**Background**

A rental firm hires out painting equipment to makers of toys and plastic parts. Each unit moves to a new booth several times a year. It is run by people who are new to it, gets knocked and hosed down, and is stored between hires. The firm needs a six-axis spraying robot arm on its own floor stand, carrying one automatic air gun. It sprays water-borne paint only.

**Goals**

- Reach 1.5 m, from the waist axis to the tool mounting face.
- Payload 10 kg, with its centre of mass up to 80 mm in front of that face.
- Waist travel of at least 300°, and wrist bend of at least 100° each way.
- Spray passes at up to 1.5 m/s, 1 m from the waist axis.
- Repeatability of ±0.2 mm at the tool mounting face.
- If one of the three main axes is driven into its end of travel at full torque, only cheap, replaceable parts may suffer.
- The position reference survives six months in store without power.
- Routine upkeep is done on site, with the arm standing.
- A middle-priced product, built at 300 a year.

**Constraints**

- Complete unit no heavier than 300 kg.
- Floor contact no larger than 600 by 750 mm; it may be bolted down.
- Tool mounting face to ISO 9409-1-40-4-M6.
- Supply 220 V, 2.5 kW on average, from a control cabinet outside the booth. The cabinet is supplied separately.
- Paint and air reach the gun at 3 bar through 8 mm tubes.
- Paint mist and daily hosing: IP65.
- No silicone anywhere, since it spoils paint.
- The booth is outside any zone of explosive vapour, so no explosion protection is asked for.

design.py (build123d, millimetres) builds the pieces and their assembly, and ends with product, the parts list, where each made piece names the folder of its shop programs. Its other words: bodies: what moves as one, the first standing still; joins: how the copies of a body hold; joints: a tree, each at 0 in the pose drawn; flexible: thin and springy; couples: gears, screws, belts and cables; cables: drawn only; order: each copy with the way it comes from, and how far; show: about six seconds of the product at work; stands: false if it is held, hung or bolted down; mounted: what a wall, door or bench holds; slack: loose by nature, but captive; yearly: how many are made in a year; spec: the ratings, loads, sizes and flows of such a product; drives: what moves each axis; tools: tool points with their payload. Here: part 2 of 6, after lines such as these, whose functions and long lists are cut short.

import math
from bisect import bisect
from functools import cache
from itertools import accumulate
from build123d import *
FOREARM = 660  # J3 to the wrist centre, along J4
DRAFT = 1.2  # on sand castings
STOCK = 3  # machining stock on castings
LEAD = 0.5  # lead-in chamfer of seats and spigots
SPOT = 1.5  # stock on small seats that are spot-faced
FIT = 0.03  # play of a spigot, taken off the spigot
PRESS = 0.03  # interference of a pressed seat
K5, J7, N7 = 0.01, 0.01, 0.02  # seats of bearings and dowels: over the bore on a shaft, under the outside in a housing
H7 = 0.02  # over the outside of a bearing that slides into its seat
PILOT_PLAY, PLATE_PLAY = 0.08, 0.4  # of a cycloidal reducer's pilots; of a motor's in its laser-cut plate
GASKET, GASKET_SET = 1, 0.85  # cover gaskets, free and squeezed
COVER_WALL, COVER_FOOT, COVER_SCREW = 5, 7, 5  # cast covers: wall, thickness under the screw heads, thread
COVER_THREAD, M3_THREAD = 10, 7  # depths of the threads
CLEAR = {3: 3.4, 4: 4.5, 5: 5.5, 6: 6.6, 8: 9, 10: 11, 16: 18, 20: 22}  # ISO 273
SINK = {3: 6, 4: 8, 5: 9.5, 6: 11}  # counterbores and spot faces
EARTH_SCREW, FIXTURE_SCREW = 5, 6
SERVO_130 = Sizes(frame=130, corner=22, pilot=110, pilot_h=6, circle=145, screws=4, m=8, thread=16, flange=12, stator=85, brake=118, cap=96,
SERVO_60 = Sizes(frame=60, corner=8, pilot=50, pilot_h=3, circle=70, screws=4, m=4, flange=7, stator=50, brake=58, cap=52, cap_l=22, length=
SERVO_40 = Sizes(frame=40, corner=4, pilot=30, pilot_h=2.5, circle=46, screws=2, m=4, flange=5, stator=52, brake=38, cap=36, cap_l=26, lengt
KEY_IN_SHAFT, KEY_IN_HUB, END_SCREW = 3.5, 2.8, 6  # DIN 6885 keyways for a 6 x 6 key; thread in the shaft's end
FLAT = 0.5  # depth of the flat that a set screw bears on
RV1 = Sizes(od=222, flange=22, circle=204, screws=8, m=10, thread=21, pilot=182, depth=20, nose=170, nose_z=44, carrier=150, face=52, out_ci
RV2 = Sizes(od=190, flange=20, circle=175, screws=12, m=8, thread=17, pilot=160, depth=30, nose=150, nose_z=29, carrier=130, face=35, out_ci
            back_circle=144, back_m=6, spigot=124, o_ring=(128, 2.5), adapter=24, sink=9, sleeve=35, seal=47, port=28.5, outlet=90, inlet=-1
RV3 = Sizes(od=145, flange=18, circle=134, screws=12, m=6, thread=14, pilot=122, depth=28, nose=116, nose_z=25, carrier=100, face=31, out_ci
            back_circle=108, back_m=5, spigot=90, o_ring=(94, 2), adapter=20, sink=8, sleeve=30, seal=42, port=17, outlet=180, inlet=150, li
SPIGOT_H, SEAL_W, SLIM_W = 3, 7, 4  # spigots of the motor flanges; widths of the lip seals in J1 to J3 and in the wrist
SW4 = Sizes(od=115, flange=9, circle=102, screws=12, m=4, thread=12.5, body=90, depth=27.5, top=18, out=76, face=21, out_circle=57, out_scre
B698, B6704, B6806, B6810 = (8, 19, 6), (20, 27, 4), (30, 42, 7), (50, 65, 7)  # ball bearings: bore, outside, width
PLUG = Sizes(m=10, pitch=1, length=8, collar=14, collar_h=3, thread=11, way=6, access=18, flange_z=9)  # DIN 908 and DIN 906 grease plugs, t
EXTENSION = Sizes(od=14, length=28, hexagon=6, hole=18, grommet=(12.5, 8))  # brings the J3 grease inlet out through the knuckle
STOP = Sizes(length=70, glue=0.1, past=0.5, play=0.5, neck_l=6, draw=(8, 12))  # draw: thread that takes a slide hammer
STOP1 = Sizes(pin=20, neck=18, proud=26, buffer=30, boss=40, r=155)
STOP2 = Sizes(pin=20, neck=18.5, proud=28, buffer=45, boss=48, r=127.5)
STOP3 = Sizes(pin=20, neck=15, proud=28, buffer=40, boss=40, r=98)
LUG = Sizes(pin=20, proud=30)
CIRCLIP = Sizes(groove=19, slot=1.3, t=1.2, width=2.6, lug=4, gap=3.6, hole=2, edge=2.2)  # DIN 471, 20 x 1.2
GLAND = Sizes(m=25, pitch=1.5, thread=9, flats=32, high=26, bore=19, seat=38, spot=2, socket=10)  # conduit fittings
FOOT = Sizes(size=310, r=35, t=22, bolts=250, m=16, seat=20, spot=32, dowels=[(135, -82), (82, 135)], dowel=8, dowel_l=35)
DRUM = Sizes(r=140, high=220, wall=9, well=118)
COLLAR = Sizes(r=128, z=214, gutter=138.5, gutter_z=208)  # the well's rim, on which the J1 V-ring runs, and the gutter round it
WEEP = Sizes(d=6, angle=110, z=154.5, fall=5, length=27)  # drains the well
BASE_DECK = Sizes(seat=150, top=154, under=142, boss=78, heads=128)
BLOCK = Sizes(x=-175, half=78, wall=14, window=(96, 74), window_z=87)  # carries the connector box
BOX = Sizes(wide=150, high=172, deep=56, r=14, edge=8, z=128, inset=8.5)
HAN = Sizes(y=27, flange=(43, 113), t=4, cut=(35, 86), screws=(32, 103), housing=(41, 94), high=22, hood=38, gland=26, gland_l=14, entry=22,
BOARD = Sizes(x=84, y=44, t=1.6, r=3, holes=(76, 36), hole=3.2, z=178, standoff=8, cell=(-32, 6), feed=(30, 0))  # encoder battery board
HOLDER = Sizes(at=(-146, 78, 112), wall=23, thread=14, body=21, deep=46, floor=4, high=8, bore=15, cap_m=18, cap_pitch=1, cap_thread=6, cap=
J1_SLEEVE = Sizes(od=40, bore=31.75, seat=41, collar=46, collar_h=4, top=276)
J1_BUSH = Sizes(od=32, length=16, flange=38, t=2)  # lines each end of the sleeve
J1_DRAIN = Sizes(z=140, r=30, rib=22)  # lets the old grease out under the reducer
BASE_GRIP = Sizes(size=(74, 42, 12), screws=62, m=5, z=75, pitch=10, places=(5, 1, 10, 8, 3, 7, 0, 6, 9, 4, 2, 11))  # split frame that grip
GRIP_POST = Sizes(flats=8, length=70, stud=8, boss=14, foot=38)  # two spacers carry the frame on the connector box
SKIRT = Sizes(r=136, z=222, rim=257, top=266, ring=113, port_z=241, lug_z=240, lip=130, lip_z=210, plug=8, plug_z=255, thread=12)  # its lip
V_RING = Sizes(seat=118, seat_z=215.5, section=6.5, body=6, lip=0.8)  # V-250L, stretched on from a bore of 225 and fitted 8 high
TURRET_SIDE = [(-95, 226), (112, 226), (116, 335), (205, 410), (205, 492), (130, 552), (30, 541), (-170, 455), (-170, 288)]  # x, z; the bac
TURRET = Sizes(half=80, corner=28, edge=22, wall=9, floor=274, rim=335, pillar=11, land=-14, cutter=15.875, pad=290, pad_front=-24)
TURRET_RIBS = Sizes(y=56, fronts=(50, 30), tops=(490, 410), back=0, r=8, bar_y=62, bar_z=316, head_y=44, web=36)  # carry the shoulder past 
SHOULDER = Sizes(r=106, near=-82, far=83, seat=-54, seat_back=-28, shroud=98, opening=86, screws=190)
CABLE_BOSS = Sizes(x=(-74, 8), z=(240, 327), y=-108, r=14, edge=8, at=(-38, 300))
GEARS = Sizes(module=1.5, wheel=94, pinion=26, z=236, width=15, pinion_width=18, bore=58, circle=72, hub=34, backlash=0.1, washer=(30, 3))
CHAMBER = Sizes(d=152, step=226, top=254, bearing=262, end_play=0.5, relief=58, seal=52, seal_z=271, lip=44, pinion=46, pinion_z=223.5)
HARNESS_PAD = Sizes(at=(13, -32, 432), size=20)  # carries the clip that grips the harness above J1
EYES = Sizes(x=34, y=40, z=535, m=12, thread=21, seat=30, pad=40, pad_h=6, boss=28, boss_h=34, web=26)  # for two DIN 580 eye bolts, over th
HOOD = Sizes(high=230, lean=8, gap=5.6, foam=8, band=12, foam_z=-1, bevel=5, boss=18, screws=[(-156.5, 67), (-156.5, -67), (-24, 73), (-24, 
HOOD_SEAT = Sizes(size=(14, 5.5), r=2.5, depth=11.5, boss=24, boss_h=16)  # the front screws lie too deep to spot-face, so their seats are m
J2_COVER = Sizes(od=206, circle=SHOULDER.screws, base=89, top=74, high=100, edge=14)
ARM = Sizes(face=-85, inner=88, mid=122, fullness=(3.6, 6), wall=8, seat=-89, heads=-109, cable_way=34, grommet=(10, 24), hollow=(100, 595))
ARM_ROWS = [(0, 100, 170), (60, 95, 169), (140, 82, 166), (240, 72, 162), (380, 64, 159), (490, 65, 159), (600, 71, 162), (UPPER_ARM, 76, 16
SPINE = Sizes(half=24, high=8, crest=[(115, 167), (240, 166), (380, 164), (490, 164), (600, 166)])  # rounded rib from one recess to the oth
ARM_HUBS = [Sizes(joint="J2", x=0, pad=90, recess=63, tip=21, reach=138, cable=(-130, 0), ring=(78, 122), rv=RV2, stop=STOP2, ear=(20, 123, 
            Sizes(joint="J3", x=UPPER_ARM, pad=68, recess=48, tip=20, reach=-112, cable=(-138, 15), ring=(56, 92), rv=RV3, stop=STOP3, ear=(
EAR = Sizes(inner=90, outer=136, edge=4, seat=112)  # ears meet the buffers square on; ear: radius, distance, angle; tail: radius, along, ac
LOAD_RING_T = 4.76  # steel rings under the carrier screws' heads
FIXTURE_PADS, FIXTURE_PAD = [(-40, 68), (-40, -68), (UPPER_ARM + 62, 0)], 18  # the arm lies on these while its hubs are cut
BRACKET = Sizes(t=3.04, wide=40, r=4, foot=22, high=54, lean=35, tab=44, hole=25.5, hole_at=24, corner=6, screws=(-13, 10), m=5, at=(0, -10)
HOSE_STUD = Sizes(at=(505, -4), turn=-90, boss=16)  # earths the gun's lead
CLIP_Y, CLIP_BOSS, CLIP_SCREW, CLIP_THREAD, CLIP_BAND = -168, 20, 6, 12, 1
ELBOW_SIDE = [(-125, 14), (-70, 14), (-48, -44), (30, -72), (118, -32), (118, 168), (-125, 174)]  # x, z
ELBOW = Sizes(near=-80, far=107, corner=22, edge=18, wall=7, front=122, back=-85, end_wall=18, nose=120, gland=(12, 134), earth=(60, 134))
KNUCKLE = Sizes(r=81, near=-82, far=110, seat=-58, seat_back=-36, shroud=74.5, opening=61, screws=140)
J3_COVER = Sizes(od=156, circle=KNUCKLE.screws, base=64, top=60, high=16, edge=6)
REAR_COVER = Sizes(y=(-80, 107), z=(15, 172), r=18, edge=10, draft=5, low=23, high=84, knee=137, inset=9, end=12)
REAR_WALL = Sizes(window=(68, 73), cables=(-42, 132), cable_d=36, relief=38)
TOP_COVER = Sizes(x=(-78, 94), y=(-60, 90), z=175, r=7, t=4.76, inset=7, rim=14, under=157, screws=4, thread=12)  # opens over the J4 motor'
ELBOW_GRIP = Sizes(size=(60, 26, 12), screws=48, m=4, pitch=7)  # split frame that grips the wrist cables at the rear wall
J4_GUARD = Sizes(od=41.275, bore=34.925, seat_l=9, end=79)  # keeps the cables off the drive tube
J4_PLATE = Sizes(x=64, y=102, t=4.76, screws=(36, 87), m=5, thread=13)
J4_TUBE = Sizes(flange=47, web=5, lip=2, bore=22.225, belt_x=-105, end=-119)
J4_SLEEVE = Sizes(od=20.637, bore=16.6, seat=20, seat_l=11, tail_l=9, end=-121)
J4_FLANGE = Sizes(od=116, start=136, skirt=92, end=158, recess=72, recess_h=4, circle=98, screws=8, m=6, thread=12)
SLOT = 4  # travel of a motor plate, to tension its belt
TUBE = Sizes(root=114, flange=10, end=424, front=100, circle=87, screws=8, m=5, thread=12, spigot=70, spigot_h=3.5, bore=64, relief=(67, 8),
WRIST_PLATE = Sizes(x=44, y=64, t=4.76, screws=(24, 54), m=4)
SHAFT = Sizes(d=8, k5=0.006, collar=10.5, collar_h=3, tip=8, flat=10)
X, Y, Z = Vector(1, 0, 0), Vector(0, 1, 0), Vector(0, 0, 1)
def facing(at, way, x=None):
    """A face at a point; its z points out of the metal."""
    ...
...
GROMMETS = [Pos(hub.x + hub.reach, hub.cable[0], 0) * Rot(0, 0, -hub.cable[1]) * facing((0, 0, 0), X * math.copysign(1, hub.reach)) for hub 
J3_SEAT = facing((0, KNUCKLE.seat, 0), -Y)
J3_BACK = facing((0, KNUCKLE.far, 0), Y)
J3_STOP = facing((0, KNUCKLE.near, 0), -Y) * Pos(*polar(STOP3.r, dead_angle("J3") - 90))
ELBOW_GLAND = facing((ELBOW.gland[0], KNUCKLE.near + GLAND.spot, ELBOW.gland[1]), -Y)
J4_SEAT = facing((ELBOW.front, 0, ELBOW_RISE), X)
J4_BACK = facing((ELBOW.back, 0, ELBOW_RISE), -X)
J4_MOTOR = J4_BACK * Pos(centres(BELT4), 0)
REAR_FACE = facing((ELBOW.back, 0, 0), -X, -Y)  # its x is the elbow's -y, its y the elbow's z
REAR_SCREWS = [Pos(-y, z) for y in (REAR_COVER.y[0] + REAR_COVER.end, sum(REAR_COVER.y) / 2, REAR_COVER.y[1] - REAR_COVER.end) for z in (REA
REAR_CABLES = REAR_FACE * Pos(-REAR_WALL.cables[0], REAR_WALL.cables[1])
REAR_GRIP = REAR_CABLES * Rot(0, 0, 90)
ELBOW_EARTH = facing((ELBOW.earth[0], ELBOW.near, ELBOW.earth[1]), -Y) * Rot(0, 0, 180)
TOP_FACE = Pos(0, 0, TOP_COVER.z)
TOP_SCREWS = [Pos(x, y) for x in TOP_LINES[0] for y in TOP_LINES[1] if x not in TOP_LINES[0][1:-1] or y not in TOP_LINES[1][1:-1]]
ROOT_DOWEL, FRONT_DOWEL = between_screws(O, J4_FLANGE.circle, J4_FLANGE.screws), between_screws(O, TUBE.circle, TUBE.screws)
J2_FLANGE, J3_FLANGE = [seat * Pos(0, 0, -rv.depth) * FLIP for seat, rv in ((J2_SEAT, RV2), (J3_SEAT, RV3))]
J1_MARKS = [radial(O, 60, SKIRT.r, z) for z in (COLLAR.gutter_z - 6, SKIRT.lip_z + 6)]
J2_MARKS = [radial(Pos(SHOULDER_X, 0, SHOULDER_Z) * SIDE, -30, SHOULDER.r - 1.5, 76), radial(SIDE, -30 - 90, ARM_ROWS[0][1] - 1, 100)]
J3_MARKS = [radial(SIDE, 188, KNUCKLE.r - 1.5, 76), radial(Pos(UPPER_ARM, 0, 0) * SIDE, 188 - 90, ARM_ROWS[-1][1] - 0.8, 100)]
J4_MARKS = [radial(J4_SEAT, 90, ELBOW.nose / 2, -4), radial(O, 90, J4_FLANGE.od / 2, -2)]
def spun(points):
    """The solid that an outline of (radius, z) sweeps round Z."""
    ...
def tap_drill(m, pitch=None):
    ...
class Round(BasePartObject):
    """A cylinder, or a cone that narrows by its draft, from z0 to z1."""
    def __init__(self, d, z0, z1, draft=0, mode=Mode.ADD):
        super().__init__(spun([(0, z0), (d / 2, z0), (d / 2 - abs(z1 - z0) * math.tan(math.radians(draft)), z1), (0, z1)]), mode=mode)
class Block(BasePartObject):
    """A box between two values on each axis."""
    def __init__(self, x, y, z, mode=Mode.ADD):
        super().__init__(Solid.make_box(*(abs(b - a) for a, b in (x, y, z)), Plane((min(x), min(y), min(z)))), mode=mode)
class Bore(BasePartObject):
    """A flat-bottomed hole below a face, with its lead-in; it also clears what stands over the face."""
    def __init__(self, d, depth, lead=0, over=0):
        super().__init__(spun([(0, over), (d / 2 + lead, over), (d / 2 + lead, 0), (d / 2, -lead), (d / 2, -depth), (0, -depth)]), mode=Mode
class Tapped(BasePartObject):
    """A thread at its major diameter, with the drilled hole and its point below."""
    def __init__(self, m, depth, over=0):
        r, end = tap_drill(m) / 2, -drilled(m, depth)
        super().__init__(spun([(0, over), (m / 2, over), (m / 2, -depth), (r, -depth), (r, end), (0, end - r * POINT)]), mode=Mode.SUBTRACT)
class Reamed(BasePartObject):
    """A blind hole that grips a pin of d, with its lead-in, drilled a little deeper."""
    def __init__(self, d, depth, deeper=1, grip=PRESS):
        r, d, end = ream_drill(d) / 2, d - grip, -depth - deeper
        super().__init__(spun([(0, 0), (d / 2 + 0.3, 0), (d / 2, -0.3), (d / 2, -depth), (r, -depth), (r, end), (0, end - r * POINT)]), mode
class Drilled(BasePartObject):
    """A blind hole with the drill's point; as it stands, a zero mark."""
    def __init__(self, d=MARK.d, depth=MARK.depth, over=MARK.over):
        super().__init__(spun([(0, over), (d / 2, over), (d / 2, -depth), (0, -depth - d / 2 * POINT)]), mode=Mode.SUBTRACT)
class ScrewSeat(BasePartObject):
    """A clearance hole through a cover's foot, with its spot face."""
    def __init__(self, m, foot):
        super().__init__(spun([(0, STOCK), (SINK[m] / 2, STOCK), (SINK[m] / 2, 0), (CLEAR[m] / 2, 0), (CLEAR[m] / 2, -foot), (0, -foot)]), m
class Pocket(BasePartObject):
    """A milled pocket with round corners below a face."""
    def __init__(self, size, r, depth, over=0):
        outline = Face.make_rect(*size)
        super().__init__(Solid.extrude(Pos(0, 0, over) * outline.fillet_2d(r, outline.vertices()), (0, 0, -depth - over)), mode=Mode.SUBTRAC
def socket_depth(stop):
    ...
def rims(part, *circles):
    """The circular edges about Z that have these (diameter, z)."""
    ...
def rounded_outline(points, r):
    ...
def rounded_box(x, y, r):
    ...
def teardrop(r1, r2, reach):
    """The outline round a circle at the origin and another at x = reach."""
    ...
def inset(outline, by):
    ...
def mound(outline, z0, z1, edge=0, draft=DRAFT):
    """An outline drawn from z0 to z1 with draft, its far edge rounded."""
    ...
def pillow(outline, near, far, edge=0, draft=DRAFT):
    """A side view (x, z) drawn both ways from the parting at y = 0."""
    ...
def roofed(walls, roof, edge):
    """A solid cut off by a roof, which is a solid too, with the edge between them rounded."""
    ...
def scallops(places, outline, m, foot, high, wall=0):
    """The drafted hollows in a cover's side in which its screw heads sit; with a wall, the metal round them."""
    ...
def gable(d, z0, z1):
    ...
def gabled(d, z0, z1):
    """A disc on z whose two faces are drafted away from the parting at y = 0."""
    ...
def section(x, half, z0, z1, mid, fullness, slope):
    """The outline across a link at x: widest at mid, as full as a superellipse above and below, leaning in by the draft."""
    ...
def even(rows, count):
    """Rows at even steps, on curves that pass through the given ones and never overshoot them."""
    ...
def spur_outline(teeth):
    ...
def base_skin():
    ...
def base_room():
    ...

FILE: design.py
def make_base():
    with BuildPart() as base:
        add(base_skin())
        add(base_room(), mode=Mode.SUBTRACT)
        split(bisect_by=Plane.XY)
        split(bisect_by=Plane.XY.offset(DRUM.high), keep=Keep.BOTTOM)
        split(bisect_by=Plane.YZ.offset(BLOCK.x))
        add(spun([(0, COLLAR.z), (COLLAR.r, COLLAR.z), (COLLAR.r, COLLAR.gutter_z), (COLLAR.gutter, COLLAR.gutter_z), (COLLAR.gutter, DRUM.high), (0, DRUM.high)]), mode=Mode.SUBTRACT)
        with Locations(J1_WEEP):
            Drilled(WEEP.d, WEEP.length)
        with Locations(HOLDER_SEAT):
            Round(GLAND.seat, 0, STOCK, mode=Mode.SUBTRACT)
            Bore(GLAND.m, HOLDER.wall)
        with Locations(*raised(FOOT_BOLTS, FOOT.seat)):
            Round(FOOT.spot, 0, 10, mode=Mode.SUBTRACT)
            Bore(CLEAR[FOOT.m], FOOT.t)
        with Locations(*raised(FOOT_DOWELS, FOOT.t)):
            Bore(FOOT.dowel - N7, FOOT.t, over=5)
        with Locations((0, 0, BASE_DECK.top)):  # pilot of the J1 carrier
            Bore(RV1.carrier, BASE_DECK.top - BASE_DECK.seat, LEAD)
        with Locations(CARRIER_HEADS):
            Round(RV1.out_circle + 22, 0, 2 * STOCK, mode=Mode.SUBTRACT)
            Bore(J1_SLEEVE.seat, BASE_DECK.top, LEAD)
        with Locations(*output_screws(CARRIER_HEADS, RV1)):
            Bore(CLEAR[RV1.out_m], BASE_DECK.seat - BASE_DECK.heads)
        with Locations(J1_STOP):
            Reamed(STOP1.pin, socket_depth(STOP1), grip=J7)
        with Locations(J1_OUTLET):
            Bore(PLUG.m, PLUG.thread, over=1)
            Drilled(tap_drill(PLUG.m, PLUG.pitch), J1_OUTLET_L)
        with Locations(J1_WELL):
            Drilled(PLUG.way, BASE_DECK.seat - J1_DRAIN.z)
        with Locations(J1_MARKS[0]):
            Drilled()
        with Locations(BLOCK_WINDOW):
            Pocket(BLOCK.window, 10, BLOCK.wall + 3)
        with Locations(*[BLOCK_FACE * at for at in BOX_SCREWS], EARTH):
            Tapped(COVER_SCREW, COVER_THREAD)
        with Locations(*corners(BOARD_FACE, BOARD.holes)):
            Tapped(3, M3_THREAD)
    return base.part


def box_outline():
    return rounded_box((-BOX.wide / 2, BOX.wide / 2), (-BOX.high / 2, BOX.high / 2), BOX.r)


@cache
def box_skin():
    with BuildPart() as skin:
        add(mound(box_outline(), -STOCK, BOX.deep + 2, BOX.edge))
        add(scallops(BOX_SCREWS, box_outline(), COVER_SCREW, COVER_FOOT + SPOT, BOX.deep), mode=Mode.SUBTRACT)
    return skin.part


@cache
def box_room():
    with BuildPart() as room:
        add(mound(inset(box_outline(), COVER_WALL), -STOCK, BOX.deep - 6, 4))
        add(scallops(BOX_SCREWS, box_outline(), COVER_SCREW, -2 * STOCK, BOX.deep, 4), mode=Mode.SUBTRACT)
        with Locations(*POST_FEET):
            Round(GRIP_POST.boss + 1, GRIP_POST.foot - BOX.deep, 2, 2, mode=Mode.SUBTRACT)
    return room.part


def make_connector_box():
    with BuildPart() as box:
        add(box_skin())
        add(box_room(), mode=Mode.SUBTRACT)
        split(bisect_by=Plane.XY)
        split(bisect_by=Plane.XY.offset(BOX.deep), keep=Keep.BOTTOM)
        with Locations(*raised(BOX_SCREWS, COVER_FOOT)):
            ScrewSeat(COVER_SCREW, COVER_FOOT)
        with Locations(*SOCKETS):
            Pocket(HAN.cut, 5, 8)
        with Locations(*[at for socket in SOCKETS for at in corners(socket, HAN.screws)]):
            Bore(4, 8)
        with Locations(*POST_FEET):
            Round(GRIP_POST.boss + 2, 0, STOCK, mode=Mode.SUBTRACT)
            Tapped(BASE_GRIP.m, COVER_THREAD)
    return box.part


def gasket(outline, width, screws, m):
    """A flat gasket: a band inside the outline, with an eye round each screw."""
    with BuildPart() as sheet:
        with BuildSketch():
            add(outline)
            add(inset(outline, width), mode=Mode.SUBTRACT)
            with Locations(*screws):
                Circle(m / 2 + 5)
            add(outline, mode=Mode.INTERSECT)
            with Locations(*screws):
                Circle(CLEAR[m] / 2, mode=Mode.SUBTRACT)
        extrude(amount=GASKET)
    return sheet.part


def make_box_gasket():
    return gasket(box_outline(), COVER_WALL + 1, BOX_SCREWS, COVER_SCREW)


def make_battery_board():
    with BuildPart() as board:
        with BuildSketch():
            RectangleRounded(BOARD.x, BOARD.y, BOARD.r)
            with Locations(*corners(O, BOARD.holes)):
                Circle(BOARD.hole / 2, mode=Mode.SUBTRACT)
        extrude(amount=BOARD.t)
    return board.part


def make_j1_sleeve():
    s, top = J1_SLEEVE, J1_SLEEVE.top - BASE_DECK.heads
    seat = BASE_DECK.seat - BASE_DECK.heads - 1
    with BuildPart() as sleeve:
        Round(s.collar, -s.collar_h, 0)
        add(spun([(0, 0), (s.seat / 2 + PRESS, 0), (s.seat / 2 + PRESS, seat - 2), (s.od / 2, seat), (s.od / 2, top), (0, top)]))
        Hole(s.bore / 2)
        with Locations(Pos(0, 0, top), facing((0, 0, -s.collar_h), -Z)):
            Bore(J1_BUSH.od - PRESS, J1_BUSH.length, LEAD)
        chamfer(rims(sleeve, (s.od, top)), 1)
        chamfer(rims(sleeve, (s.collar, -s.collar_h)), 0.4)
    return sleeve.part


# ================================================================ turret
def make_centre_gear():
    with BuildPart() as gear:
        extrude(spur_outline(GEARS.wheel), amount=GEARS.width, dir=Z)
        Hole(GEARS.bore / 2)
        chamfer(rims(gear, (GEARS.bore, 0), (GEARS.bore, GEARS.width)), LEAD)
        with Locations(*ring(Pos(0, 0, GEARS.width), GEARS.circle, 6)):
            CounterBoreHole(CLEAR[5] / 2, SINK[5] / 2, 5.5)
    return gear.part


PINION_L = SERVO_130.shaft_l - SERVO_130.pilot_h - 0.5  # from the shaft's shoulder to just past its end


def make_pinion():
    shaft, key = SERVO_130.shaft, SERVO_130.key[0]
    with BuildPart() as pinion:
        extrude(spur_outline(GEARS.pinion), amount=GEARS.pinion_width, dir=Z)
        Round(GEARS.hub, GEARS.pinion_width, PINION_L)
        Hole(shaft / 2)
        chamfer(rims(pinion, (shaft, 0), (shaft, PINION_L), (GEARS.hub, PINION_L)), LEAD)
        Block((0, shaft / 2 + KEY_IN_HUB), (-key / 2, key / 2), (0, PINION_L), mode=Mode.SUBTRACT)
    return pinion.part


def drum(seat, r, near, far):
    """A joint's barrel about y, drafted both ways from the parting."""
    at, lean = seat.position, math.tan(math.radians(DRAFT))
    return facing((at.X, 0, at.Z), Y) * spun([(0, near), (r + near * lean, near), (r, 0), (r - far * lean, far), (0, far)])


def cable_boss_outline():
    return rounded_box(CABLE_BOSS.x, CABLE_BOSS.z, CABLE_BOSS.r)


@cache
def turret_skin():
    low = J1_SEAT.position.Z - STOCK
    with BuildPart() as skin:
        Round(2 * SKIRT.r, SKIRT.lip_z - 6, SKIRT.rim + 1)
        fillet(rims(skin, (2 * SKIRT.r, SKIRT.rim + 1)), 9)
        add(gable(2 * SKIRT.r, SKIRT.lip_z - 5, SKIRT.rim), mode=Mode.INTERSECT)
        add(spun([(0, SKIRT.rim - 5), (TURRET.half + 12, SKIRT.rim - 5), (TURRET.half - 10, SKIRT.top), (0, SKIRT.top)]))
        add(gabled(2 * (SKIRT.ring + STOCK), low - 2, SKIRT.z + 5))
        add(pillow(rounded_outline(TURRET_SIDE, TURRET.corner), -TURRET.half, TURRET.half, TURRET.edge))
        add(drum(J2_SEAT, SHOULDER.r, SHOULDER.near, SHOULDER.far + STOCK))
        add(Plane.XZ * mound(cable_boss_outline(), TURRET.half - 30, -CABLE_BOSS.y, CABLE_BOSS.edge))
        with Locations(J2_STOP):
            Round(STOP2.boss + 2, -12, 0, 5)
    return skin.part


def turret_ribs():
    """On each side a pillar from the floor up to the J2 ring, and a bar under the hood's rim."""
    t = TURRET_RIBS
    with BuildPart() as ribs:
        for front, top, side in zip(t.fronts, t.tops, (-1, 1)):
            for x, z, y in (((t.back, front), (TURRET.floor - 2 * t.r, top), t.y), ((TURRET.pad_front, front / 2), (t.bar_z, TURRET.rim + 2 * t.r), t.bar_y)):
                add(Plane.XZ * mound(rounded_box(x, z, t.r), -side * TURRET.half, -side * y))
        add(Plane.XZ * mound(rounded_box((t.back, t.fronts[0]), (t.tops[1], t.tops[0]), t.r), TURRET.half, t.head_y))  # the near pillar's head runs into the ring, which feeds it
    return ribs.part


@cache
def turret_room():
    inner, half = inset(rounded_outline(TURRET_SIDE, TURRET.corner), TURRET.wall), TURRET.half - TURRET.wall
    with BuildPart() as room:
        add(pillow(inner, -half, half, TURRET.edge - TURRET.wall))
        split(bisect_by=Plane.XY.offset(TURRET.floor))
        Block((-200, TURRET.pad_front), (-100, 100), (0, TURRET.pad + STOCK), mode=Mode.SUBTRACT)  # pad of the J1 motor
        add(Plane.XZ * mound(rounded_box((CABLE_BOSS.x[0] + 8, CABLE_BOSS.x[1] - 8), (TURRET.floor + 3, CABLE_BOSS.z[1] - 8), 7), half - 4, -CABLE_BOSS.y - TURRET.wall, 3))
        add(turret_ribs(), mode=Mode.SUBTRACT)
        with Locations(*HOOD_SCREWS):
            Round(HOOD.boss, TURRET.rim - 22, TURRET.rim + 10, mode=Mode.SUBTRACT)
        with Locations(*HOOD_SCREWS[:2]):  # the rear bosses run down to the motor's pad, which feeds them
            Round(HOOD.boss, TURRET.pad, TURRET.rim, mode=Mode.SUBTRACT)
        with Locations(J2_SEAT):
            Round(2 * SHOULDER.shroud - 4, SHOULDER.seat - half + 3, 0)
            Round(2 * SHOULDER.r - 6, SHOULDER.seat - SHOULDER.seat_back, 40, mode=Mode.SUBTRACT)  # ring that takes the J2 reducer
            Round(RV2.pilot - 2 * STOCK, -40, 10)
            Round(2 * SHOULDER.shroud, STOCK, SHOULDER.seat - SHOULDER.near)
        with Locations(J2_BACK):
            Round(2 * SHOULDER.r - 6, -16, 0, mode=Mode.SUBTRACT)  # ring that takes the cover's screws
            Round(2 * SHOULDER.opening, -20, STOCK)
        with Locations(J2_STOP):
            Round(STOP2.boss, -socket_depth(STOP2) - 14, 0, mode=Mode.SUBTRACT)
        with Locations(J2_STOP * Rot(0, 0, 90 - dead_angle("J2"))):  # web from the stop's boss to the ring
            Block((SHOULDER.shroud + 1 - STOP2.r, 0), (-TURRET_RIBS.web / 2, TURRET_RIBS.web / 2), (SHOULDER.near - SHOULDER.seat_back, 0), mode=Mode.SUBTRACT)
        with Locations(*EYE_SEATS):
            Round(EYES.boss, -EYES.boss_h, 10, mode=Mode.SUBTRACT)
            Round(EYES.pad, -EYES.pad_h, 10, mode=Mode.SUBTRACT)  # backs the spot face in the sloping roof
        with Locations(EYE_SEATS[0]):  # the far boss is fed through this web from the cover's ring
            Block((-EYES.web / 2, EYES.web / 2), (0, TURRET.half - EYES.y), (-EYES.boss_h, 10), mode=Mode.SUBTRACT)
        with Locations(HARNESS_CLIP):
            Block((-HARNESS_PAD.size / 2, HARNESS_PAD.size / 2), (-HARNESS_PAD.size / 2, HARNESS_PAD.size / 2), (-HARNESS_PAD.size, 0), mode=Mode.SUBTRACT)
        with BuildSketch(Plane.XZ):  # where the hood stands
            add(rounded_box((-200, TURRET.pillar), (TURRET.rim + STOCK, 600), TURRET.cutter / 2))
        extrude(amount=100, both=True)
        Round(RV1.pilot - 2 * STOCK, J1_SEAT.position.Z - 3 * STOCK, CHAMBER.step - STOCK)  # gear chamber
        Round(CHAMBER.d, CHAMBER.step - STOCK, CHAMBER.top)
    return room.part


def make_turret():
    seat_z, motor = J1_SEAT.position.Z, SERVO_130
    with BuildPart() as turret:
        add(turret_skin())
        add(turret_room(), mode=Mode.SUBTRACT)
        # underside: the J1 reducer, the upper bearing and the seal
        split(bisect_by=Plane.XY.offset(seat_z))
        add(spun([(SKIRT.ring, seat_z), (SKIRT.r + 2, seat_z), (SKIRT.r + 2, SKIRT.lip_z), (SKIRT.lip, SKIRT.lip_z), (SKIRT.lip, SKIRT.z), (V_RING.seat, SKIRT.z),
                  (V_RING.seat, V_RING.seat_z), (SKIRT.ring, V_RING.seat_z)]), mode=Mode.SUBTRACT)
        with Locations(J1_SEAT):
            Bore(RV1.pilot, CHAMBER.step - seat_z, LEAD)
        with Locations(*case_screws(J1_SEAT, RV1)):
            Tapped(RV1.m, RV1.thread)
        with Locations(facing((0, 0, CHAMBER.top), -Z)):
            Bore(B6810[1] + H7, CHAMBER.bearing + CHAMBER.end_play - CHAMBER.top, LEAD)  # this bearing floats, the lower one carries the centre shaft
            Bore(CHAMBER.relief, CHAMBER.bearing - CHAMBER.top + 1.5)
            Bore(CHAMBER.seal, CHAMBER.seal_z - CHAMBER.top)
            Bore(CHAMBER.lip, TURRET.floor - CHAMBER.top + 1)
        # top: the J1 motor and the hood
        with BuildSketch(Plane.XZ):
            add(rounded_box((-200, TURRET.pillar), (TURRET.rim, TURRET.rim + 20), TURRET.cutter / 2))
        extrude(amount=100, both=True, mode=Mode.SUBTRACT)
        with Locations(J1_MOTOR):
            Pocket((motor.frame + 4, motor.frame + 4), motor.corner + 2, 0, over=2 * STOCK)
            Bore(motor.pilot, motor.pilot_h + 1, LEAD)
            Bore(CHAMBER.pinion, TURRET.pad - CHAMBER.pinion_z)
        with Locations(*motor_screws(J1_MOTOR, motor)):
            Tapped(motor.m, motor.thread)
        with Locations(*raised(HOOD_SCREWS, TURRET.rim)):
            Tapped(COVER_SCREW, COVER_THREAD)
        with Locations(*EYE_SEATS):
            Round(EYES.seat, 0, 15, mode=Mode.SUBTRACT)
            Tapped(EYES.m, EYES.thread)
        with Locations(HARNESS_CLIP):
            Tapped(CLIP_SCREW, CLIP_THREAD)
        # sides: the J2 reducer, its cover, stops, conduit and grease ports
        with Locations(J2_SEAT):
            Round(RV2.od + 2, 0, 2 * STOCK, mode=Mode.SUBTRACT)
            Bore(RV2.pilot, SHOULDER.seat_back - SHOULDER.seat + 1, LEAD)
        with Locations(*case_screws(J2_SEAT, RV2)):
            Tapped(RV2.m, RV2.thread)
        with Locations(J2_BACK):
            Round(2 * SHOULDER.r + 4, 0, 2 * STOCK, mode=Mode.SUBTRACT)
        with Locations(*ring(J2_BACK, J2_COVER.circle, 6)):
            Tapped(COVER_SCREW, COVER_THREAD)
        with Locations(J2_STOP):
            Reamed(STOP2.pin, socket_depth(STOP2), grip=J7)
        with Locations(J1_MARKS[1], J2_MARKS[0]):
            Drilled()
        with Locations(*J1_PORTS):
            Round(PLUG.collar + 4, 0, STOCK, mode=Mode.SUBTRACT)
        with Locations(*raised(SKIRT_HOLES, SKIRT.top)):  # take the fixture's screws, and are plugged afterwards
            Bore(tap_drill(SKIRT.plug), SKIRT.top - SKIRT.z)
        with Locations(*SKIRT_PLUGS):
            Bore(SKIRT.plug, SKIRT.thread, over=2)
        with Locations(J1_LUG):
            Reamed(LUG.pin, socket_depth(LUG) + 1, 0)
        with Locations(*J1_PORTS):
            Bore(PLUG.m, PLUG.thread)
            Bore(PLUG.m - PLUG.pitch, SKIRT.r - CHAMBER.d / 2)
        with Locations(TURRET_GLAND):
            Round(GLAND.seat, 0, STOCK, mode=Mode.SUBTRACT)
            Bore(GLAND.m, TURRET.wall + 2)
    return turret.part


def hood_outline(z=0, wall=0):
    """The back leans in over the motor; the sides have their draft."""
    back, half = TURRET_SIDE[-1][0] + wall + z * math.tan(math.radians(HOOD.lean)), TURRET.half - wall - z * math.tan(math.radians(DRAFT))
    return rounded_box((back, 70), (-half, half), TURRET.edge + 6 - wall)


def hood_walls(wall):
    return Solid.make_loft([Pos(0, 0, z) * hood_outline(z, wall).outer_wire() for z in (-STOCK, HOOD.high)], ruled=True)


def hood_roof(drop):
    """All that lies under the turret's sloping back, lowered by drop."""
    (x1, z1), (x0, z0) = TURRET_SIDE[-3:-1]
    height = lambda x: z0 + (z1 - z0) * (x - x0) / (x1 - x0) - TURRET.rim - GASKET_SET - drop
    with BuildPart() as roof:
        with BuildSketch(Plane.XZ):
            Polygon((-200, -20), (100, -20), (100, height(100)), (-200, height(-200)), align=None)
        extrude(amount=100, both=True)
    return roof.part


@cache
def hood_skin():
    with BuildPart() as skin:
        add(roofed(hood_walls(0), hood_roof(0), TURRET.edge))
        add(scallops(HOOD_SCREWS, hood_outline(), COVER_SCREW, COVER_FOOT + SPOT, HOOD.high), mode=Mode.SUBTRACT)
    return skin.part


@cache
def hood_room():
    with BuildPart() as room:
        add(roofed(hood_walls(COVER_WALL), hood_roof(COVER_WALL + 0.5), TURRET.edge - COVER_WALL))
        add(scallops(HOOD_SCREWS, hood_outline(), COVER_SCREW, -2 * STOCK, HOOD.high, 4), mode=Mode.SUBTRACT)
        with Locations(*HOOD_SCREWS[2:]):  # backs the milled seats
            Round(HOOD_SEAT.boss, -2 * STOCK, HOOD_SEAT.boss_h, mode=Mode.SUBTRACT)
        Block((TURRET.pillar - HOOD.gap, 100), (-100, 100), (-STOCK, 300))  # open toward the shoulder
    return room.part


@cache
def make_hood():
    with BuildPart() as hood:
        add(hood_skin())
        add(hood_room(), mode=Mode.SUBTRACT)
        split(bisect_by=Plane.XY)
        with Locations(*raised(HOOD_SCREWS[:2], COVER_FOOT)):
            ScrewSeat(COVER_SCREW, COVER_FOOT)
        with Locations(*HOOD_SEATS):
            Pocket(HOOD_SEAT.size, HOOD_SEAT.r, HOOD_SEAT.depth)
        with Locations(*raised(HOOD_SCREWS[2:], COVER_FOOT)):
            Bore(CLEAR[COVER_SCREW], COVER_FOOT)
    return hood.part


def make_hood_gasket():
    with BuildPart() as sheet:
        add(gasket(hood_outline(), COVER_WALL + 2, HOOD_SCREWS, COVER_SCREW))
        split(bisect_by=Plane.YZ.offset(TURRET.pillar - HOOD.gap), keep=Keep.BOTTOM)  # runs the hood's whole length, up to the foam arch
    return sheet.part


def make_hood_seal():  # foam arch between hood and shoulder
    high = make_hood().bounding_box().max.Z - 1
    half, lean = TURRET.half - 0.5, high * math.tan(math.radians(DRAFT))
    outline = rounded_outline([(-half, -40), (half, -40), (half, 0.2), (half - lean, high), (lean - half, high), (-half, 0.2)], TURRET.edge)
    with BuildPart() as arch:
        with BuildSketch():
            add(outline)
            add(inset(outline, HOOD.band), mode=Mode.SUBTRACT)
            with Locations((0, HOOD.foam_z)):  # its legs meet the gasket's ends
                Rectangle(300, 100, align=(Align.CENTER, Align.MAX), mode=Mode.SUBTRACT)
        extrude(amount=HOOD.foam)
        chamfer(arch.edges().group_by(Axis.Y)[0].group_by(Axis.Z)[-1], HOOD.bevel)  # they bed into the radius at the rim's end
    return arch.part


def grease_inlet(rv):
    """The port in a motor flange's rim, and the way from it to the reducer's back."""
    return radial(O, rv.inlet, rv.pilot / 2 - 1, PLUG.flange_z), facing((*polar(rv.link, rv.inlet), -SPIGOT_H), -Z)


def motor_flange(rv):
    """Closes a reducer's back and centres its motor; z = 0 lies on the reducer."""
    motor, od = rv.motor, rv.pilot - 2
    with BuildPart() as flange:
        Round(od, 0, rv.adapter)
        Round(rv.spigot - FIT, -SPIGOT_H, 0)
        chamfer(rims(flange, (od, 0), (od, rv.adapter), (rv.spigot - FIT, -SPIGOT_H)), LEAD)
        with Locations((0, 0, rv.adapter)):
            Bore(motor.pilot, motor.pilot_h + 1, LEAD)
            Hole(rv.sleeve / 2 + 2)
        with Locations(facing((0, 0, -SPIGOT_H), -Z)):
            Bore(rv.seal, SEAL_W + 0.5, LEAD)
        with Locations(*ring(Pos(0, 0, rv.adapter), rv.back_circle, 6)):
            CounterBoreHole(CLEAR[rv.back_m] / 2, SINK[rv.back_m] / 2, rv.sink)
        with Locations(*motor_screws(Pos(0, 0, rv.adapter), motor)):
            Tapped(motor.m, motor.thread)
        port, link = grease_inlet(rv)
        with Locations(port):
            Bore(PLUG.m, PLUG.thread)
            Drilled(tap_drill(PLUG.m, PLUG.pitch), od / 2 - rv.link)
        with Locations(link):
            Drilled(PLUG.way, SPIGOT_H + PLUG.flange_z)
    return flange.part

def make_j2_motor_flange():
    return motor_flange(RV2)


def make_j3_motor_flange():
    return motor_flange(RV3)


def round_cover_skin(cover):
    foot = COVER_FOOT + SPOT
    with BuildPart() as skin:
        Round(cover.od, -STOCK, foot, 3)
        add(spun([(0, foot), (cover.base, foot), (cover.top, cover.high), (0, cover.high)]))
        fillet(rims(skin, (2 * cover.top, cover.high)), cover.edge)
        fillet(skin.edges().filter_by_position(Axis.Z, foot - 0.01, foot + 0.01), 1)
    return skin.part


def round_cover_room(cover):
    base, top, high = cover.base - COVER_WALL, cover.top - COVER_WALL, cover.high - COVER_WALL
    with BuildPart() as room:
        add(spun([(0, -STOCK), (base + 2, -STOCK), (top, high), (0, high)]))
        fillet(rims(room, (2 * top, high)), max(cover.edge - COVER_WALL, 3))
    return room.part


def round_cover(cover):
    with BuildPart() as part:
        add(round_cover_skin(cover))
        add(round_cover_room(cover), mode=Mode.SUBTRACT)
        split(bisect_by=Plane.XY)
        with Locations(*ring(Pos(0, 0, COVER_FOOT), cover.circle, 6)):
            ScrewSeat(COVER_SCREW, COVER_FOOT)
    return part.part


def round_gasket(cover):
    with BuildPart() as sheet:
        with BuildSketch():
            Circle(cover.od / 2 - 0.5)
            Circle(cover.base - 2, mode=Mode.SUBTRACT)
            with Locations(*ring(O, cover.circle, 6)):
                Circle(CLEAR[COVER_SCREW] / 2, mode=Mode.SUBTRACT)
        extrude(amount=GASKET)
    return sheet.part


def make_j2_cover():
    return round_cover(J2_COVER)


def make_j2_gasket():
    return round_gasket(J2_COVER)


def make_j3_cover():
    return round_cover(J3_COVER)


def make_j3_gasket():
    return round_gasket(J3_COVER)


# ================================================================ upper arm
def arm_loft(rows, count):
    """A smooth body through rows (along, half width, inner face, outer face)."""
    rows = even(rows, count)
    near = [(rows[max(k - 1, 0)], rows[min(k + 1, count - 1)]) for k in range(count)]
    steep = [min(math.hypot(1, (b[1] - a[1]) / (b[0] - a[0])), 4) for a, b in near]
    return Solid.make_loft([Plane.XZ * section(*row, ARM.mid, ARM.fullness, math.tan(math.radians(1.5)) * s) for row, s in zip(rows, steep)])


def hub_rows(row, way):
    """Rows that close the arm round a joint, as if its section were swept about the axis."""
    x, r, outer = row
    full = lambda f, power: (1 - (1 - f * f) ** (power / 2)) ** (1 / power)
    return [(x + way * r * math.sqrt(1 - f * f), r * f, ARM.mid + (ARM.inner - ARM.mid) * full(f, ARM.fullness[1]), ARM.mid + (outer - ARM.mid) * full(f, ARM.fullness[0])) for f in (0.1, 0.2, 0.3, 0.4, 0.5, 0.6, 0.7, 0.8, 0.87, 0.93, 0.97, 0.99)]


def hub_face(hub, y):
    return facing((hub.x, y, 0), Y if y > ARM.heads else -Y)


def hub_side(hub, side):
    """Seen along a joint: x points to the other hub, y to one flank or the other."""
    way = math.copysign(1, hub.reach)
    return lambda x, y: (hub.x + way * x, side * y)


def ear(hub, side):
    """A lug on the hub's flank, which runs out along the arm."""
    (r, *place), (tail_r, *end), at = hub.ear, hub.tail, hub_side(hub, side)
    a, b = Vector(at(*polar(*place))), Vector(at(*end))
    outline = Pos(a) * Rot(0, 0, math.degrees(math.atan2((b - a).Y, (b - a).X))) * teardrop(r, tail_r, (b - a).length)
    return Plane.XZ * (mound(outline, ARM.mid, EAR.inner, EAR.edge, 2) + mound(outline, ARM.mid, EAR.outer, 0, 20))


def buffer_way(hub, side):
    """The arc on which a buffer runs into its seat."""
    at, end = hub_side(hub, side), stop_angle(hub.joint)
    return Edge.make_three_point_arc(*[at(*polar(hub.stop.r, end + by)) for by in (0, 10, 20)])


def carrier_dowel(face, rv):
    return face * Pos(rv.out_circle / 2, 0)


def carrier_port(face, rv):
    return face * Pos(*polar(rv.port, rv.outlet))


@cache
def arm_skin():
    rows = [(x, half, ARM.inner, outer) for x, half, outer in ARM_ROWS]
    with BuildPart() as skin:
        add(arm_loft(hub_rows(ARM_ROWS[0], -1) + rows + hub_rows(ARM_ROWS[-1], 1)[::-1], 48))
        with BuildSketch(*[Plane.YZ.offset(x) * Pos(SPINE.high - crest, 0) for x, crest in SPINE.crest]):
            Ellipse(SPINE.high, SPINE.half)
        loft()
        for hub in ARM_HUBS:
            with Locations(hub_face(hub, ARM.face)):
                Round(2 * hub.pad + 4, -24, STOCK, 4)
            add([ear(hub, side) for side in (1, -1)])
        with Locations(*PAD_SEATS):
            Round(FIXTURE_PAD + 6, -26, SPOT, 7)
        with Locations(*CLIP_SEATS):
            Round(CLIP_BOSS + 6, -18, SPOT, 7)
        with Locations(HOSE_EARTH):
            Round(HOSE_STUD.boss + 4, -14, SPOT, 7)
    return skin.part


def recess(hub, wall=0, start=ARM.heads - 2):
    """The teardrop in which a hub's screws sit and the conduit enters."""
    return Pos(hub.x, 0, 0) * (Plane.XZ * mound(teardrop(hub.recess + wall, hub.tip + wall, hub.reach), -start, 180, 0, -3))


@cache
def arm_room():
    along = even([(x, half - ARM.wall, ARM.inner + ARM.wall, outer - ARM.wall) for x, half, outer in ARM_ROWS], 70)
    with BuildPart() as room:
        add(arm_loft([row for row in along if ARM.hollow[0] <= row[0] <= ARM.hollow[1]], 16))
        add([recess(hub, ARM.wall - 1, ARM.face) for hub in ARM_HUBS], mode=Mode.SUBTRACT)
        with Locations(*CLIP_SEATS):
            Round(CLIP_BOSS, -23, 0, mode=Mode.SUBTRACT)
        with Locations(HOSE_EARTH):
            Round(HOSE_STUD.boss, -19, 0, mode=Mode.SUBTRACT)
        for hub, way in zip(ARM_HUBS, GROMMETS):
            add(recess(hub))
            with Locations(way):
                Round(ARM.cable_way, 0, hub.tip + 20)
    return room.part


def make_upper_arm():
    with BuildPart() as arm:
        add(arm_skin())
        add(arm_room(), mode=Mode.SUBTRACT)
        for hub in ARM_HUBS:
            with Locations(hub_face(hub, ARM.face)):
                Round(2 * hub.pad + 6, 0, 2 * STOCK, mode=Mode.SUBTRACT)
                Bore(hub.rv.carrier, ARM.face - ARM.seat, LEAD)
            floor = hub_face(hub, ARM.heads)
            with Locations(floor):
                Round(hub.ring[1] + 2, 0, STOCK, mode=Mode.SUBTRACT)
            for places, d in ((output_screws(floor, hub.rv), CLEAR[hub.rv.out_m]), ([carrier_dowel(floor, hub.rv)], hub.rv.dowel + PRESS), ([carrier_port(floor, hub.rv)], PLUG.access)):
                with Locations(*places):
                    Bore(d, ARM.seat - ARM.heads)
            with BuildSketch(Plane.XZ):
                for side in (1, -1):
                    SlotArc(buffer_way(hub, side), hub.stop.buffer + 2 * STOP.play)
            extrude(amount=EAR.seat, mode=Mode.SUBTRACT)
        with Locations(*CLIP_SEATS, *PAD_SEATS, HOSE_EARTH):
            Round(CLIP_BOSS + 6, 0, STOCK, mode=Mode.SUBTRACT)
        with Locations(*CLIP_SEATS):
            Tapped(CLIP_SCREW, CLIP_THREAD)
        with Locations(*[BRACKET_FOOT * at for at in BRACKET_SCREWS]):
            Tapped(BRACKET.m, COVER_THREAD)
        with Locations(ARM_EARTH, HOSE_EARTH):
            Tapped(EARTH_SCREW, COVER_THREAD)
        with Locations(J2_MARKS[1], J3_MARKS[1]):
            Drilled()
    return arm.part


def load_ring(hub):
    """Spreads the preload of a carrier's screws over the arm's aluminium, and keeps the dowel in."""
    with BuildPart() as plate:
        with BuildSketch():
            Circle(hub.ring[1] / 2)
            Circle(hub.ring[0] / 2, mode=Mode.SUBTRACT)
            with Locations(*output_screws(O, hub.rv)):
                Circle(CLEAR[hub.rv.out_m] / 2, mode=Mode.SUBTRACT)
        extrude(amount=LOAD_RING_T)
    return plate.part


def make_j2_load_ring():
    return load_ring(ARM_HUBS[0])


def make_j3_load_ring():
    return load_ring(ARM_HUBS[1])


def make_conduit_bracket():
    """Stands on the floor of the J2 recess; its tab leans toward the elbow and takes the two fittings."""
    b = BRACKET
    on_tab = lambda along, out: tuple((BRACKET_TAB * Pos(along, 0, out)).position)[::2]
    heel, knee = [(0, b.t), (b.t, 0)], [on_tab(0, 0), on_tab(-b.t * math.tan(math.radians(b.lean / 2)), b.t)]  # inside and outside of each bend
    with BuildPart() as bracket:
        with BuildSketch(Plane.XZ):
            Polygon((-b.foot, 0), heel[1], knee[0], on_tab(b.tab, 0), on_tab(b.tab, b.t), knee[1], heel[0], (-b.foot, b.t), align=None)
            for spots, r in zip(zip(heel, knee), (b.r, b.r + b.t)):
                fillet([vertices().sort_by_distance(spot)[0] for spot in spots], r)
        extrude(amount=b.wide / 2, both=True)
        fillet([e for e in bracket.edges().filter_by(GeomType.LINE) if abs(e.length - b.t) < 0.01], b.corner)
        with Locations(*raised(BRACKET_SCREWS, b.t)):
            Bore(CLEAR[b.m], b.t)
        with Locations(BRACKET_HOLE):
            Bore(b.hole, b.t)
    return bracket.part


# ================================================================ elbow
def top_outline(by=0):
    c = TOP_COVER
    return rounded_box((c.x[0] + by, c.x[1] - by), (c.y[0] + by, c.y[1] - by), c.r)


@cache
def elbow_skin():
    with BuildPart() as skin:
        add(pillow(rounded_outline(ELBOW_SIDE, ELBOW.corner), ELBOW.near, ELBOW.far, ELBOW.edge))
        add(drum(J3_SEAT, KNUCKLE.r, KNUCKLE.near, KNUCKLE.far + STOCK))
        with Locations(J4_SEAT):
            add(spun([(0, -16), (ELBOW.nose / 2, -16), (ELBOW.nose / 2, 2), (0, 2 + STOCK)]))
        with Locations(J3_STOP):
            Round(STOP3.boss + 2, -12, 0, 5)
        with Locations(ELBOW_GLAND):
            Round(GLAND.seat + 6, -8, GLAND.spot, 5)
        add(pillow(rounded_box((TOP_COVER.x[0] - 2, TOP_COVER.x[1] + 2), (TOP_COVER.under, TOP_COVER.z + STOCK + 1), 2), TOP_COVER.y[0] - 1, TOP_COVER.y[1] + 1))
    return skin.part


@cache
def elbow_room():
    with BuildPart() as room:
        add(pillow(inset(rounded_outline(ELBOW_SIDE, ELBOW.corner), ELBOW.wall), ELBOW.near + ELBOW.wall, ELBOW.far - ELBOW.wall, ELBOW.edge - ELBOW.wall))
        with Locations(J3_SEAT):
            Round(2 * (KNUCKLE.r - ELBOW.wall - 2), KNUCKLE.seat - ELBOW.far + ELBOW.wall + 3, 0)
            Round(2 * KNUCKLE.r - 3, KNUCKLE.seat - KNUCKLE.seat_back, 40, mode=Mode.SUBTRACT)  # ring that takes the J3 reducer
        split(bisect_by=Plane.YZ.offset(ELBOW.back + ELBOW.end_wall))
        with Locations(J4_SEAT):
            Round(ELBOW.nose - 2, -ELBOW.end_wall, 0, mode=Mode.SUBTRACT)
            Round(SW4.body - 2 * STOCK, -ELBOW.end_wall - 2, 2 * STOCK)
        with Locations(J3_SEAT):
            Round(RV3.pilot - 2 * STOCK, -40, 10)
            Round(2 * KNUCKLE.shroud, STOCK, KNUCKLE.seat - KNUCKLE.near)
        with Locations(J3_BACK):
            Round(2 * KNUCKLE.r - 8, -15, 0, mode=Mode.SUBTRACT)
            Round(2 * KNUCKLE.opening, -20, STOCK)
        with Locations(J3_STOP):
            Round(STOP3.boss, -socket_depth(STOP3) - 13, 0, mode=Mode.SUBTRACT)
        with Locations(ELBOW_EARTH):
            Round(3 * EARTH_SCREW, -COVER_THREAD - 7, 0, mode=Mode.SUBTRACT)
        add(mound(top_outline(), TOP_COVER.z, TOP_COVER.under), mode=Mode.SUBTRACT)  # rim that takes the top cover's screws
        add(mound(top_outline(TOP_COVER.rim), TOP_COVER.under - 2, TOP_COVER.z + 2 * STOCK, 0, -1))
        Block((-200, ELBOW.back - STOCK), (-150, 150), (-100, 200))  # where the rear cover stands
        for at, size in ((J4_MOTOR, REAR_WALL.window), (REAR_CABLES, (REAR_WALL.cable_d,) * 2)):
            add(at * mound(rounded_box((-size[0] / 2, size[0] / 2), (-size[1] / 2, size[1] / 2), 9), -ELBOW.end_wall - 2, 2 * STOCK, 0, -1))
    return room.part


J3_INLET = J3_FLANGE * grease_inlet(RV3)[0]
KNUCKLE_PORT = J3_INLET * Pos(0, 0, KNUCKLE.r - RV3.pilot / 2 + 1)


def make_elbow_housing():
    with BuildPart() as housing:
        add(elbow_skin())
        add(elbow_room(), mode=Mode.SUBTRACT)
        split(bisect_by=Plane.YZ.offset(ELBOW.front), keep=Keep.BOTTOM)
        split(bisect_by=Plane.YZ.offset(ELBOW.back))
        split(bisect_by=Plane(J3_BACK), keep=Keep.BOTTOM)
        split(bisect_by=Plane(TOP_FACE), keep=Keep.BOTTOM)
        with Locations(J3_SEAT):
            Round(RV3.od + 1.5, 0, 2 * STOCK, mode=Mode.SUBTRACT)
            Bore(RV3.pilot, KNUCKLE.seat_back - KNUCKLE.seat + 1, LEAD)
        with Locations(*case_screws(J3_SEAT, RV3)):
            Tapped(RV3.m, RV3.thread)
        with Locations(J3_STOP):
            Reamed(STOP3.pin, socket_depth(STOP3), grip=N7)  # aluminium loosens as it warms
        with Locations(J3_MARKS[0], J4_MARKS[0]):
            Drilled()
        with Locations(KNUCKLE_PORT):
            Bore(EXTENSION.hole, 2 * ELBOW.wall)
        with Locations(ELBOW_GLAND):
            Round(GLAND.seat, 0, STOCK, mode=Mode.SUBTRACT)
            Bore(GLAND.m, ELBOW.wall + 3)
        with Locations(J4_SEAT):
            Bore(SW4.body, ELBOW.end_wall + 1, LEAD)
        with Locations(*case_screws(J4_SEAT, SW4)):
            Tapped(SW4.m, SW4.thread)
        with Locations(J4_BACK):
            Bore(B6806[1] - J7, B6806[2], LEAD)
            Bore(REAR_WALL.relief, ELBOW.end_wall + 1)
        with Locations(*corners(J4_MOTOR, J4_PLATE.screws)):
            Tapped(J4_PLATE.m, J4_PLATE.thread)
        with Locations(*ring(J3_BACK, J3_COVER.circle, 6), *[REAR_FACE * at for at in REAR_SCREWS], ELBOW_EARTH):
            Tapped(COVER_SCREW, COVER_THREAD)
        with Locations(*[TOP_FACE * at for at in TOP_SCREWS]):
            Tapped(COVER_SCREW, TOP_COVER.thread)
        with Locations(*ring(REAR_GRIP, ELBOW_GRIP.screws, 2)):
            Tapped(ELBOW_GRIP.m, COVER_THREAD)
    return housing.part


def make_top_cover():
    with BuildPart() as cover:
        with BuildSketch():
            add(top_outline())
            with Locations(*TOP_SCREWS):
                Circle(CLEAR[COVER_SCREW] / 2, mode=Mode.SUBTRACT)
        extrude(amount=TOP_COVER.t)
    return cover.part


def make_top_gasket():
    return gasket(top_outline(), TOP_COVER.rim - 1, TOP_SCREWS, COVER_SCREW)


J4_GUARD_X = ELBOW.back + ELBOW.end_wall  # its shoulder, at the rear wall
J4_GUARD_SEAT = REAR_WALL.relief + 2 * PRESS


def make_j4_guard():
    """z = 0 lies on the inside of the rear wall."""
    g = J4_GUARD
    with BuildPart() as guard:
        Round(g.od, 0, g.end - J4_GUARD_X)
        Round(J4_GUARD_SEAT, -g.seat_l, 0)
        Hole(g.bore / 2)
        chamfer(rims(guard, (J4_GUARD_SEAT, -g.seat_l)), LEAD)
    return guard.part


def rear_outline():
    return rounded_box((-REAR_COVER.y[1], -REAR_COVER.y[0]), REAR_COVER.z, REAR_COVER.r)


def rear_walls(outline):
    return mound(outline, -STOCK, REAR_COVER.high + 1, 0, REAR_COVER.draft)


def rear_roof(drop):
    c = REAR_COVER
    slope = (c.high - c.low) / (c.knee - c.z[0])
    fall = drop * math.hypot(1, slope)
    with BuildPart() as roof:
        with BuildSketch(Plane.YZ):
            Polygon((0, -20), (200, -20), (200, c.high - drop), (c.knee + (fall - drop) / slope, c.high - drop), (0, c.low - slope * c.z[0] - fall), align=None)
            fillet(vertices().group_by(Axis.Y)[-1].sort_by(Axis.X)[0], 40 - drop)
        extrude(amount=150, both=True)
    return roof.part


@cache
def rear_cover_skin():
    with BuildPart() as skin:
        add(roofed(rear_walls(rear_outline()), rear_roof(0), REAR_COVER.edge))
        add(scallops(REAR_SCREWS, rear_outline(), COVER_SCREW, COVER_FOOT + SPOT, REAR_COVER.high), mode=Mode.SUBTRACT)
    return skin.part


@cache
def rear_cover_room():
    with BuildPart() as room:
        add(roofed(rear_walls(inset(rear_outline(), COVER_WALL)), rear_roof(COVER_WALL), REAR_COVER.edge - COVER_WALL))
        add(scallops(REAR_SCREWS, rear_outline(), COVER_SCREW, -2 * STOCK, REAR_COVER.high, 4), mode=Mode.SUBTRACT)
    return room.part


def make_rear_cover():
    with BuildPart() as cover:
        add(rear_cover_skin())
        add(rear_cover_room(), mode=Mode.SUBTRACT)
        split(bisect_by=Plane.XY)
        with Locations(*raised(REAR_SCREWS, COVER_FOOT)):
            ScrewSeat(COVER_SCREW, COVER_FOOT)
    return cover.part


def make_rear_gasket():
    return gasket(rear_outline(), COVER_WALL + 1, REAR_SCREWS, COVER_SCREW)


def motor_plate(plate, motor):
    """Carries a belt motor; it slides along x on its four screws."""
    with BuildPart() as part:
        with BuildSketch():
            RectangleRounded(plate.x, plate.y, 4)
            Circle((motor.pilot + PLATE_PLAY) / 2, mode=Mode.SUBTRACT)
            with Locations(*motor_screws(O, motor)):
                Circle(motor.m / 2, mode=Mode.SUBTRACT)
            with Locations(*corners(O, plate.screws)):
                SlotCenterToCenter(SLOT, CLEAR[plate.m], mode=Mode.SUBTRACT)
        extrude(amount=plate.t)
    return part.part


def make_j4_motor_plate():
    return motor_plate(J4_PLATE, SERVO_60)


def make_wrist_motor_plate():
    return motor_plate(WRIST_PLATE, SERVO_40)


J4_INPUT_X = ELBOW.front + SW4.input_z
J4_TUBE_L = J4_INPUT_X - J4_TUBE.end
J4_FLAT = [J4_INPUT_X - J4_TUBE.belt_x + end * 0.7 * SHAFT.flat for end in (-1, 1)]
J4_OUTPUT_X = ELBOW.front + SW4.face


def make_j4_drive_tube():
    """From the reducer's input at z = 0 back to the pulley."""
    t, od = J4_TUBE, B6806[0] + K5
    with BuildPart() as tube:
        Round(t.flange, -t.lip, t.web)
        Round(od, t.web, J4_TUBE_L)
        with Locations(facing((0, 0, -t.lip), -Z)):
            Bore(SW4.input, t.lip, LEAD)
        Hole(t.bore / 2)
        with Locations((0, 0, J4_TUBE_L)):  # bearing of the cable sleeve
            Bore(B6704[1] - J7, B6704[2], 0.3)
        chamfer(rims(tube, (od, J4_TUBE_L), (t.flange, t.web), (t.flange, -t.lip)), LEAD)
        with Locations(*ring(Pos(0, 0, t.web), SW4.in_circle, 6)):
            Bore(CLEAR[3], t.web)
        Block((od / 2 - FLAT, od), (-od, od), J4_FLAT, mode=Mode.SUBTRACT)
    return tube.part


J4_SLEEVE_L = J4_FLANGE.end - J4_FLANGE.recess_h - J4_SLEEVE.end  # as far as the circlip
J4_SLEEVE_TIP, J4_SLEEVE_SEAT = J4_SLEEVE_L + CIRCLIP.slot + CIRCLIP.edge, J4_SLEEVE.seat + 3 * PRESS
J4_SLEEVE_TAIL = B6704[0] + PRESS  # runs in a bearing in the drive tube's end


def make_j4_sleeve():
    s = J4_SLEEVE
    with BuildPart() as sleeve:
        Round(s.od, s.tail_l, J4_SLEEVE_L - s.seat_l)
        Round(J4_SLEEVE_TAIL, 0, s.tail_l)
        Round(J4_SLEEVE_SEAT, s.tail_l, J4_SLEEVE_L)
        Round(CIRCLIP.groove, 0, J4_SLEEVE_TIP)
        Round(J4_SLEEVE_SEAT, J4_SLEEVE_L + CIRCLIP.slot, J4_SLEEVE_TIP)
        Hole(s.bore / 2)
        chamfer(rims(sleeve, (J4_SLEEVE_SEAT, J4_SLEEVE_TIP), (J4_SLEEVE_TAIL, 0)), LEAD)
    return sleeve.part


def make_j4_flange():
    """Joins the forearm to the J4 output, which lies at z = 0, and shrouds the reducer's screws."""
    f = J4_FLANGE
    low, high = f.start - J4_OUTPUT_X, f.end - J4_OUTPUT_X
    with BuildPart() as flange:
        Round(f.od, low, high)
        chamfer(rims(flange, (f.od, low), (f.od, high)), 1)
        with Locations(facing((0, 0, low), -Z)):
            Bore(f.skirt, -low - 2.5)
        with Locations(facing((0, 0, -2.5), -Z)):
            Bore(SW4.out, 2.5, LEAD)
        with Locations(facing((0, 0, 0), -Z)):
            Bore(J4_SLEEVE.seat, high, 0.25)
        with Locations((0, 0, high)):
            Bore(f.recess, f.recess_h, LEAD)
        with Locations(*output_screws(Pos(0, 0, high - f.recess_h), SW4)):
            Bore(CLEAR[SW4.out_m], high - f.recess_h)
        with Locations(*ring(Pos(0, 0, high), f.circle, f.screws)):
            Tapped(f.m, f.thread)
        with Locations(Pos(0, 0, high) * ROOT_DOWEL):
            Reamed(TUBE.dowel, TUBE.dowel_l / 2, grip=J7)
        with Locations(J4_MARKS[1]):
            Drilled()
    return flange.part


# ================================================================ forearm
TUBE_L = TUBE.end - J4_FLANGE.end
TUBE_DOWELS = [ROOT_DOWEL * FLIP, Pos(0, 0, TUBE_L) * FRONT_DOWEL]
FORK_DOWEL = facing((TUBE.end - FOREARM, 0, 0), X) * FRONT_DOWEL * FLIP


@cache
def tube_skin():
    low, high, over = -TUBE.spigot_h - STOCK, TUBE_L + TUBE.spigot_h + STOCK, 2
    first, last = TUBE.flange + over, TUBE_L - TUBE.flange - over
    waist = [(r, TUBE.flange + x) for x, r in TUBE.waist]
    with BuildPart() as skin:
        with BuildSketch(Plane.XZ):
            with BuildLine():
                Spline(*waist)
                Polyline(waist[-1], (0, waist[-1][1]), (0, waist[0][1]), waist[0])
            make_face()
        revolve(axis=Axis.Z)
        add(gabled(TUBE.root + 2 * over, low - 1, first + 1))
        add(gabled(TUBE.front + 2 * over, last - 1, high + 1))
    return skin.part
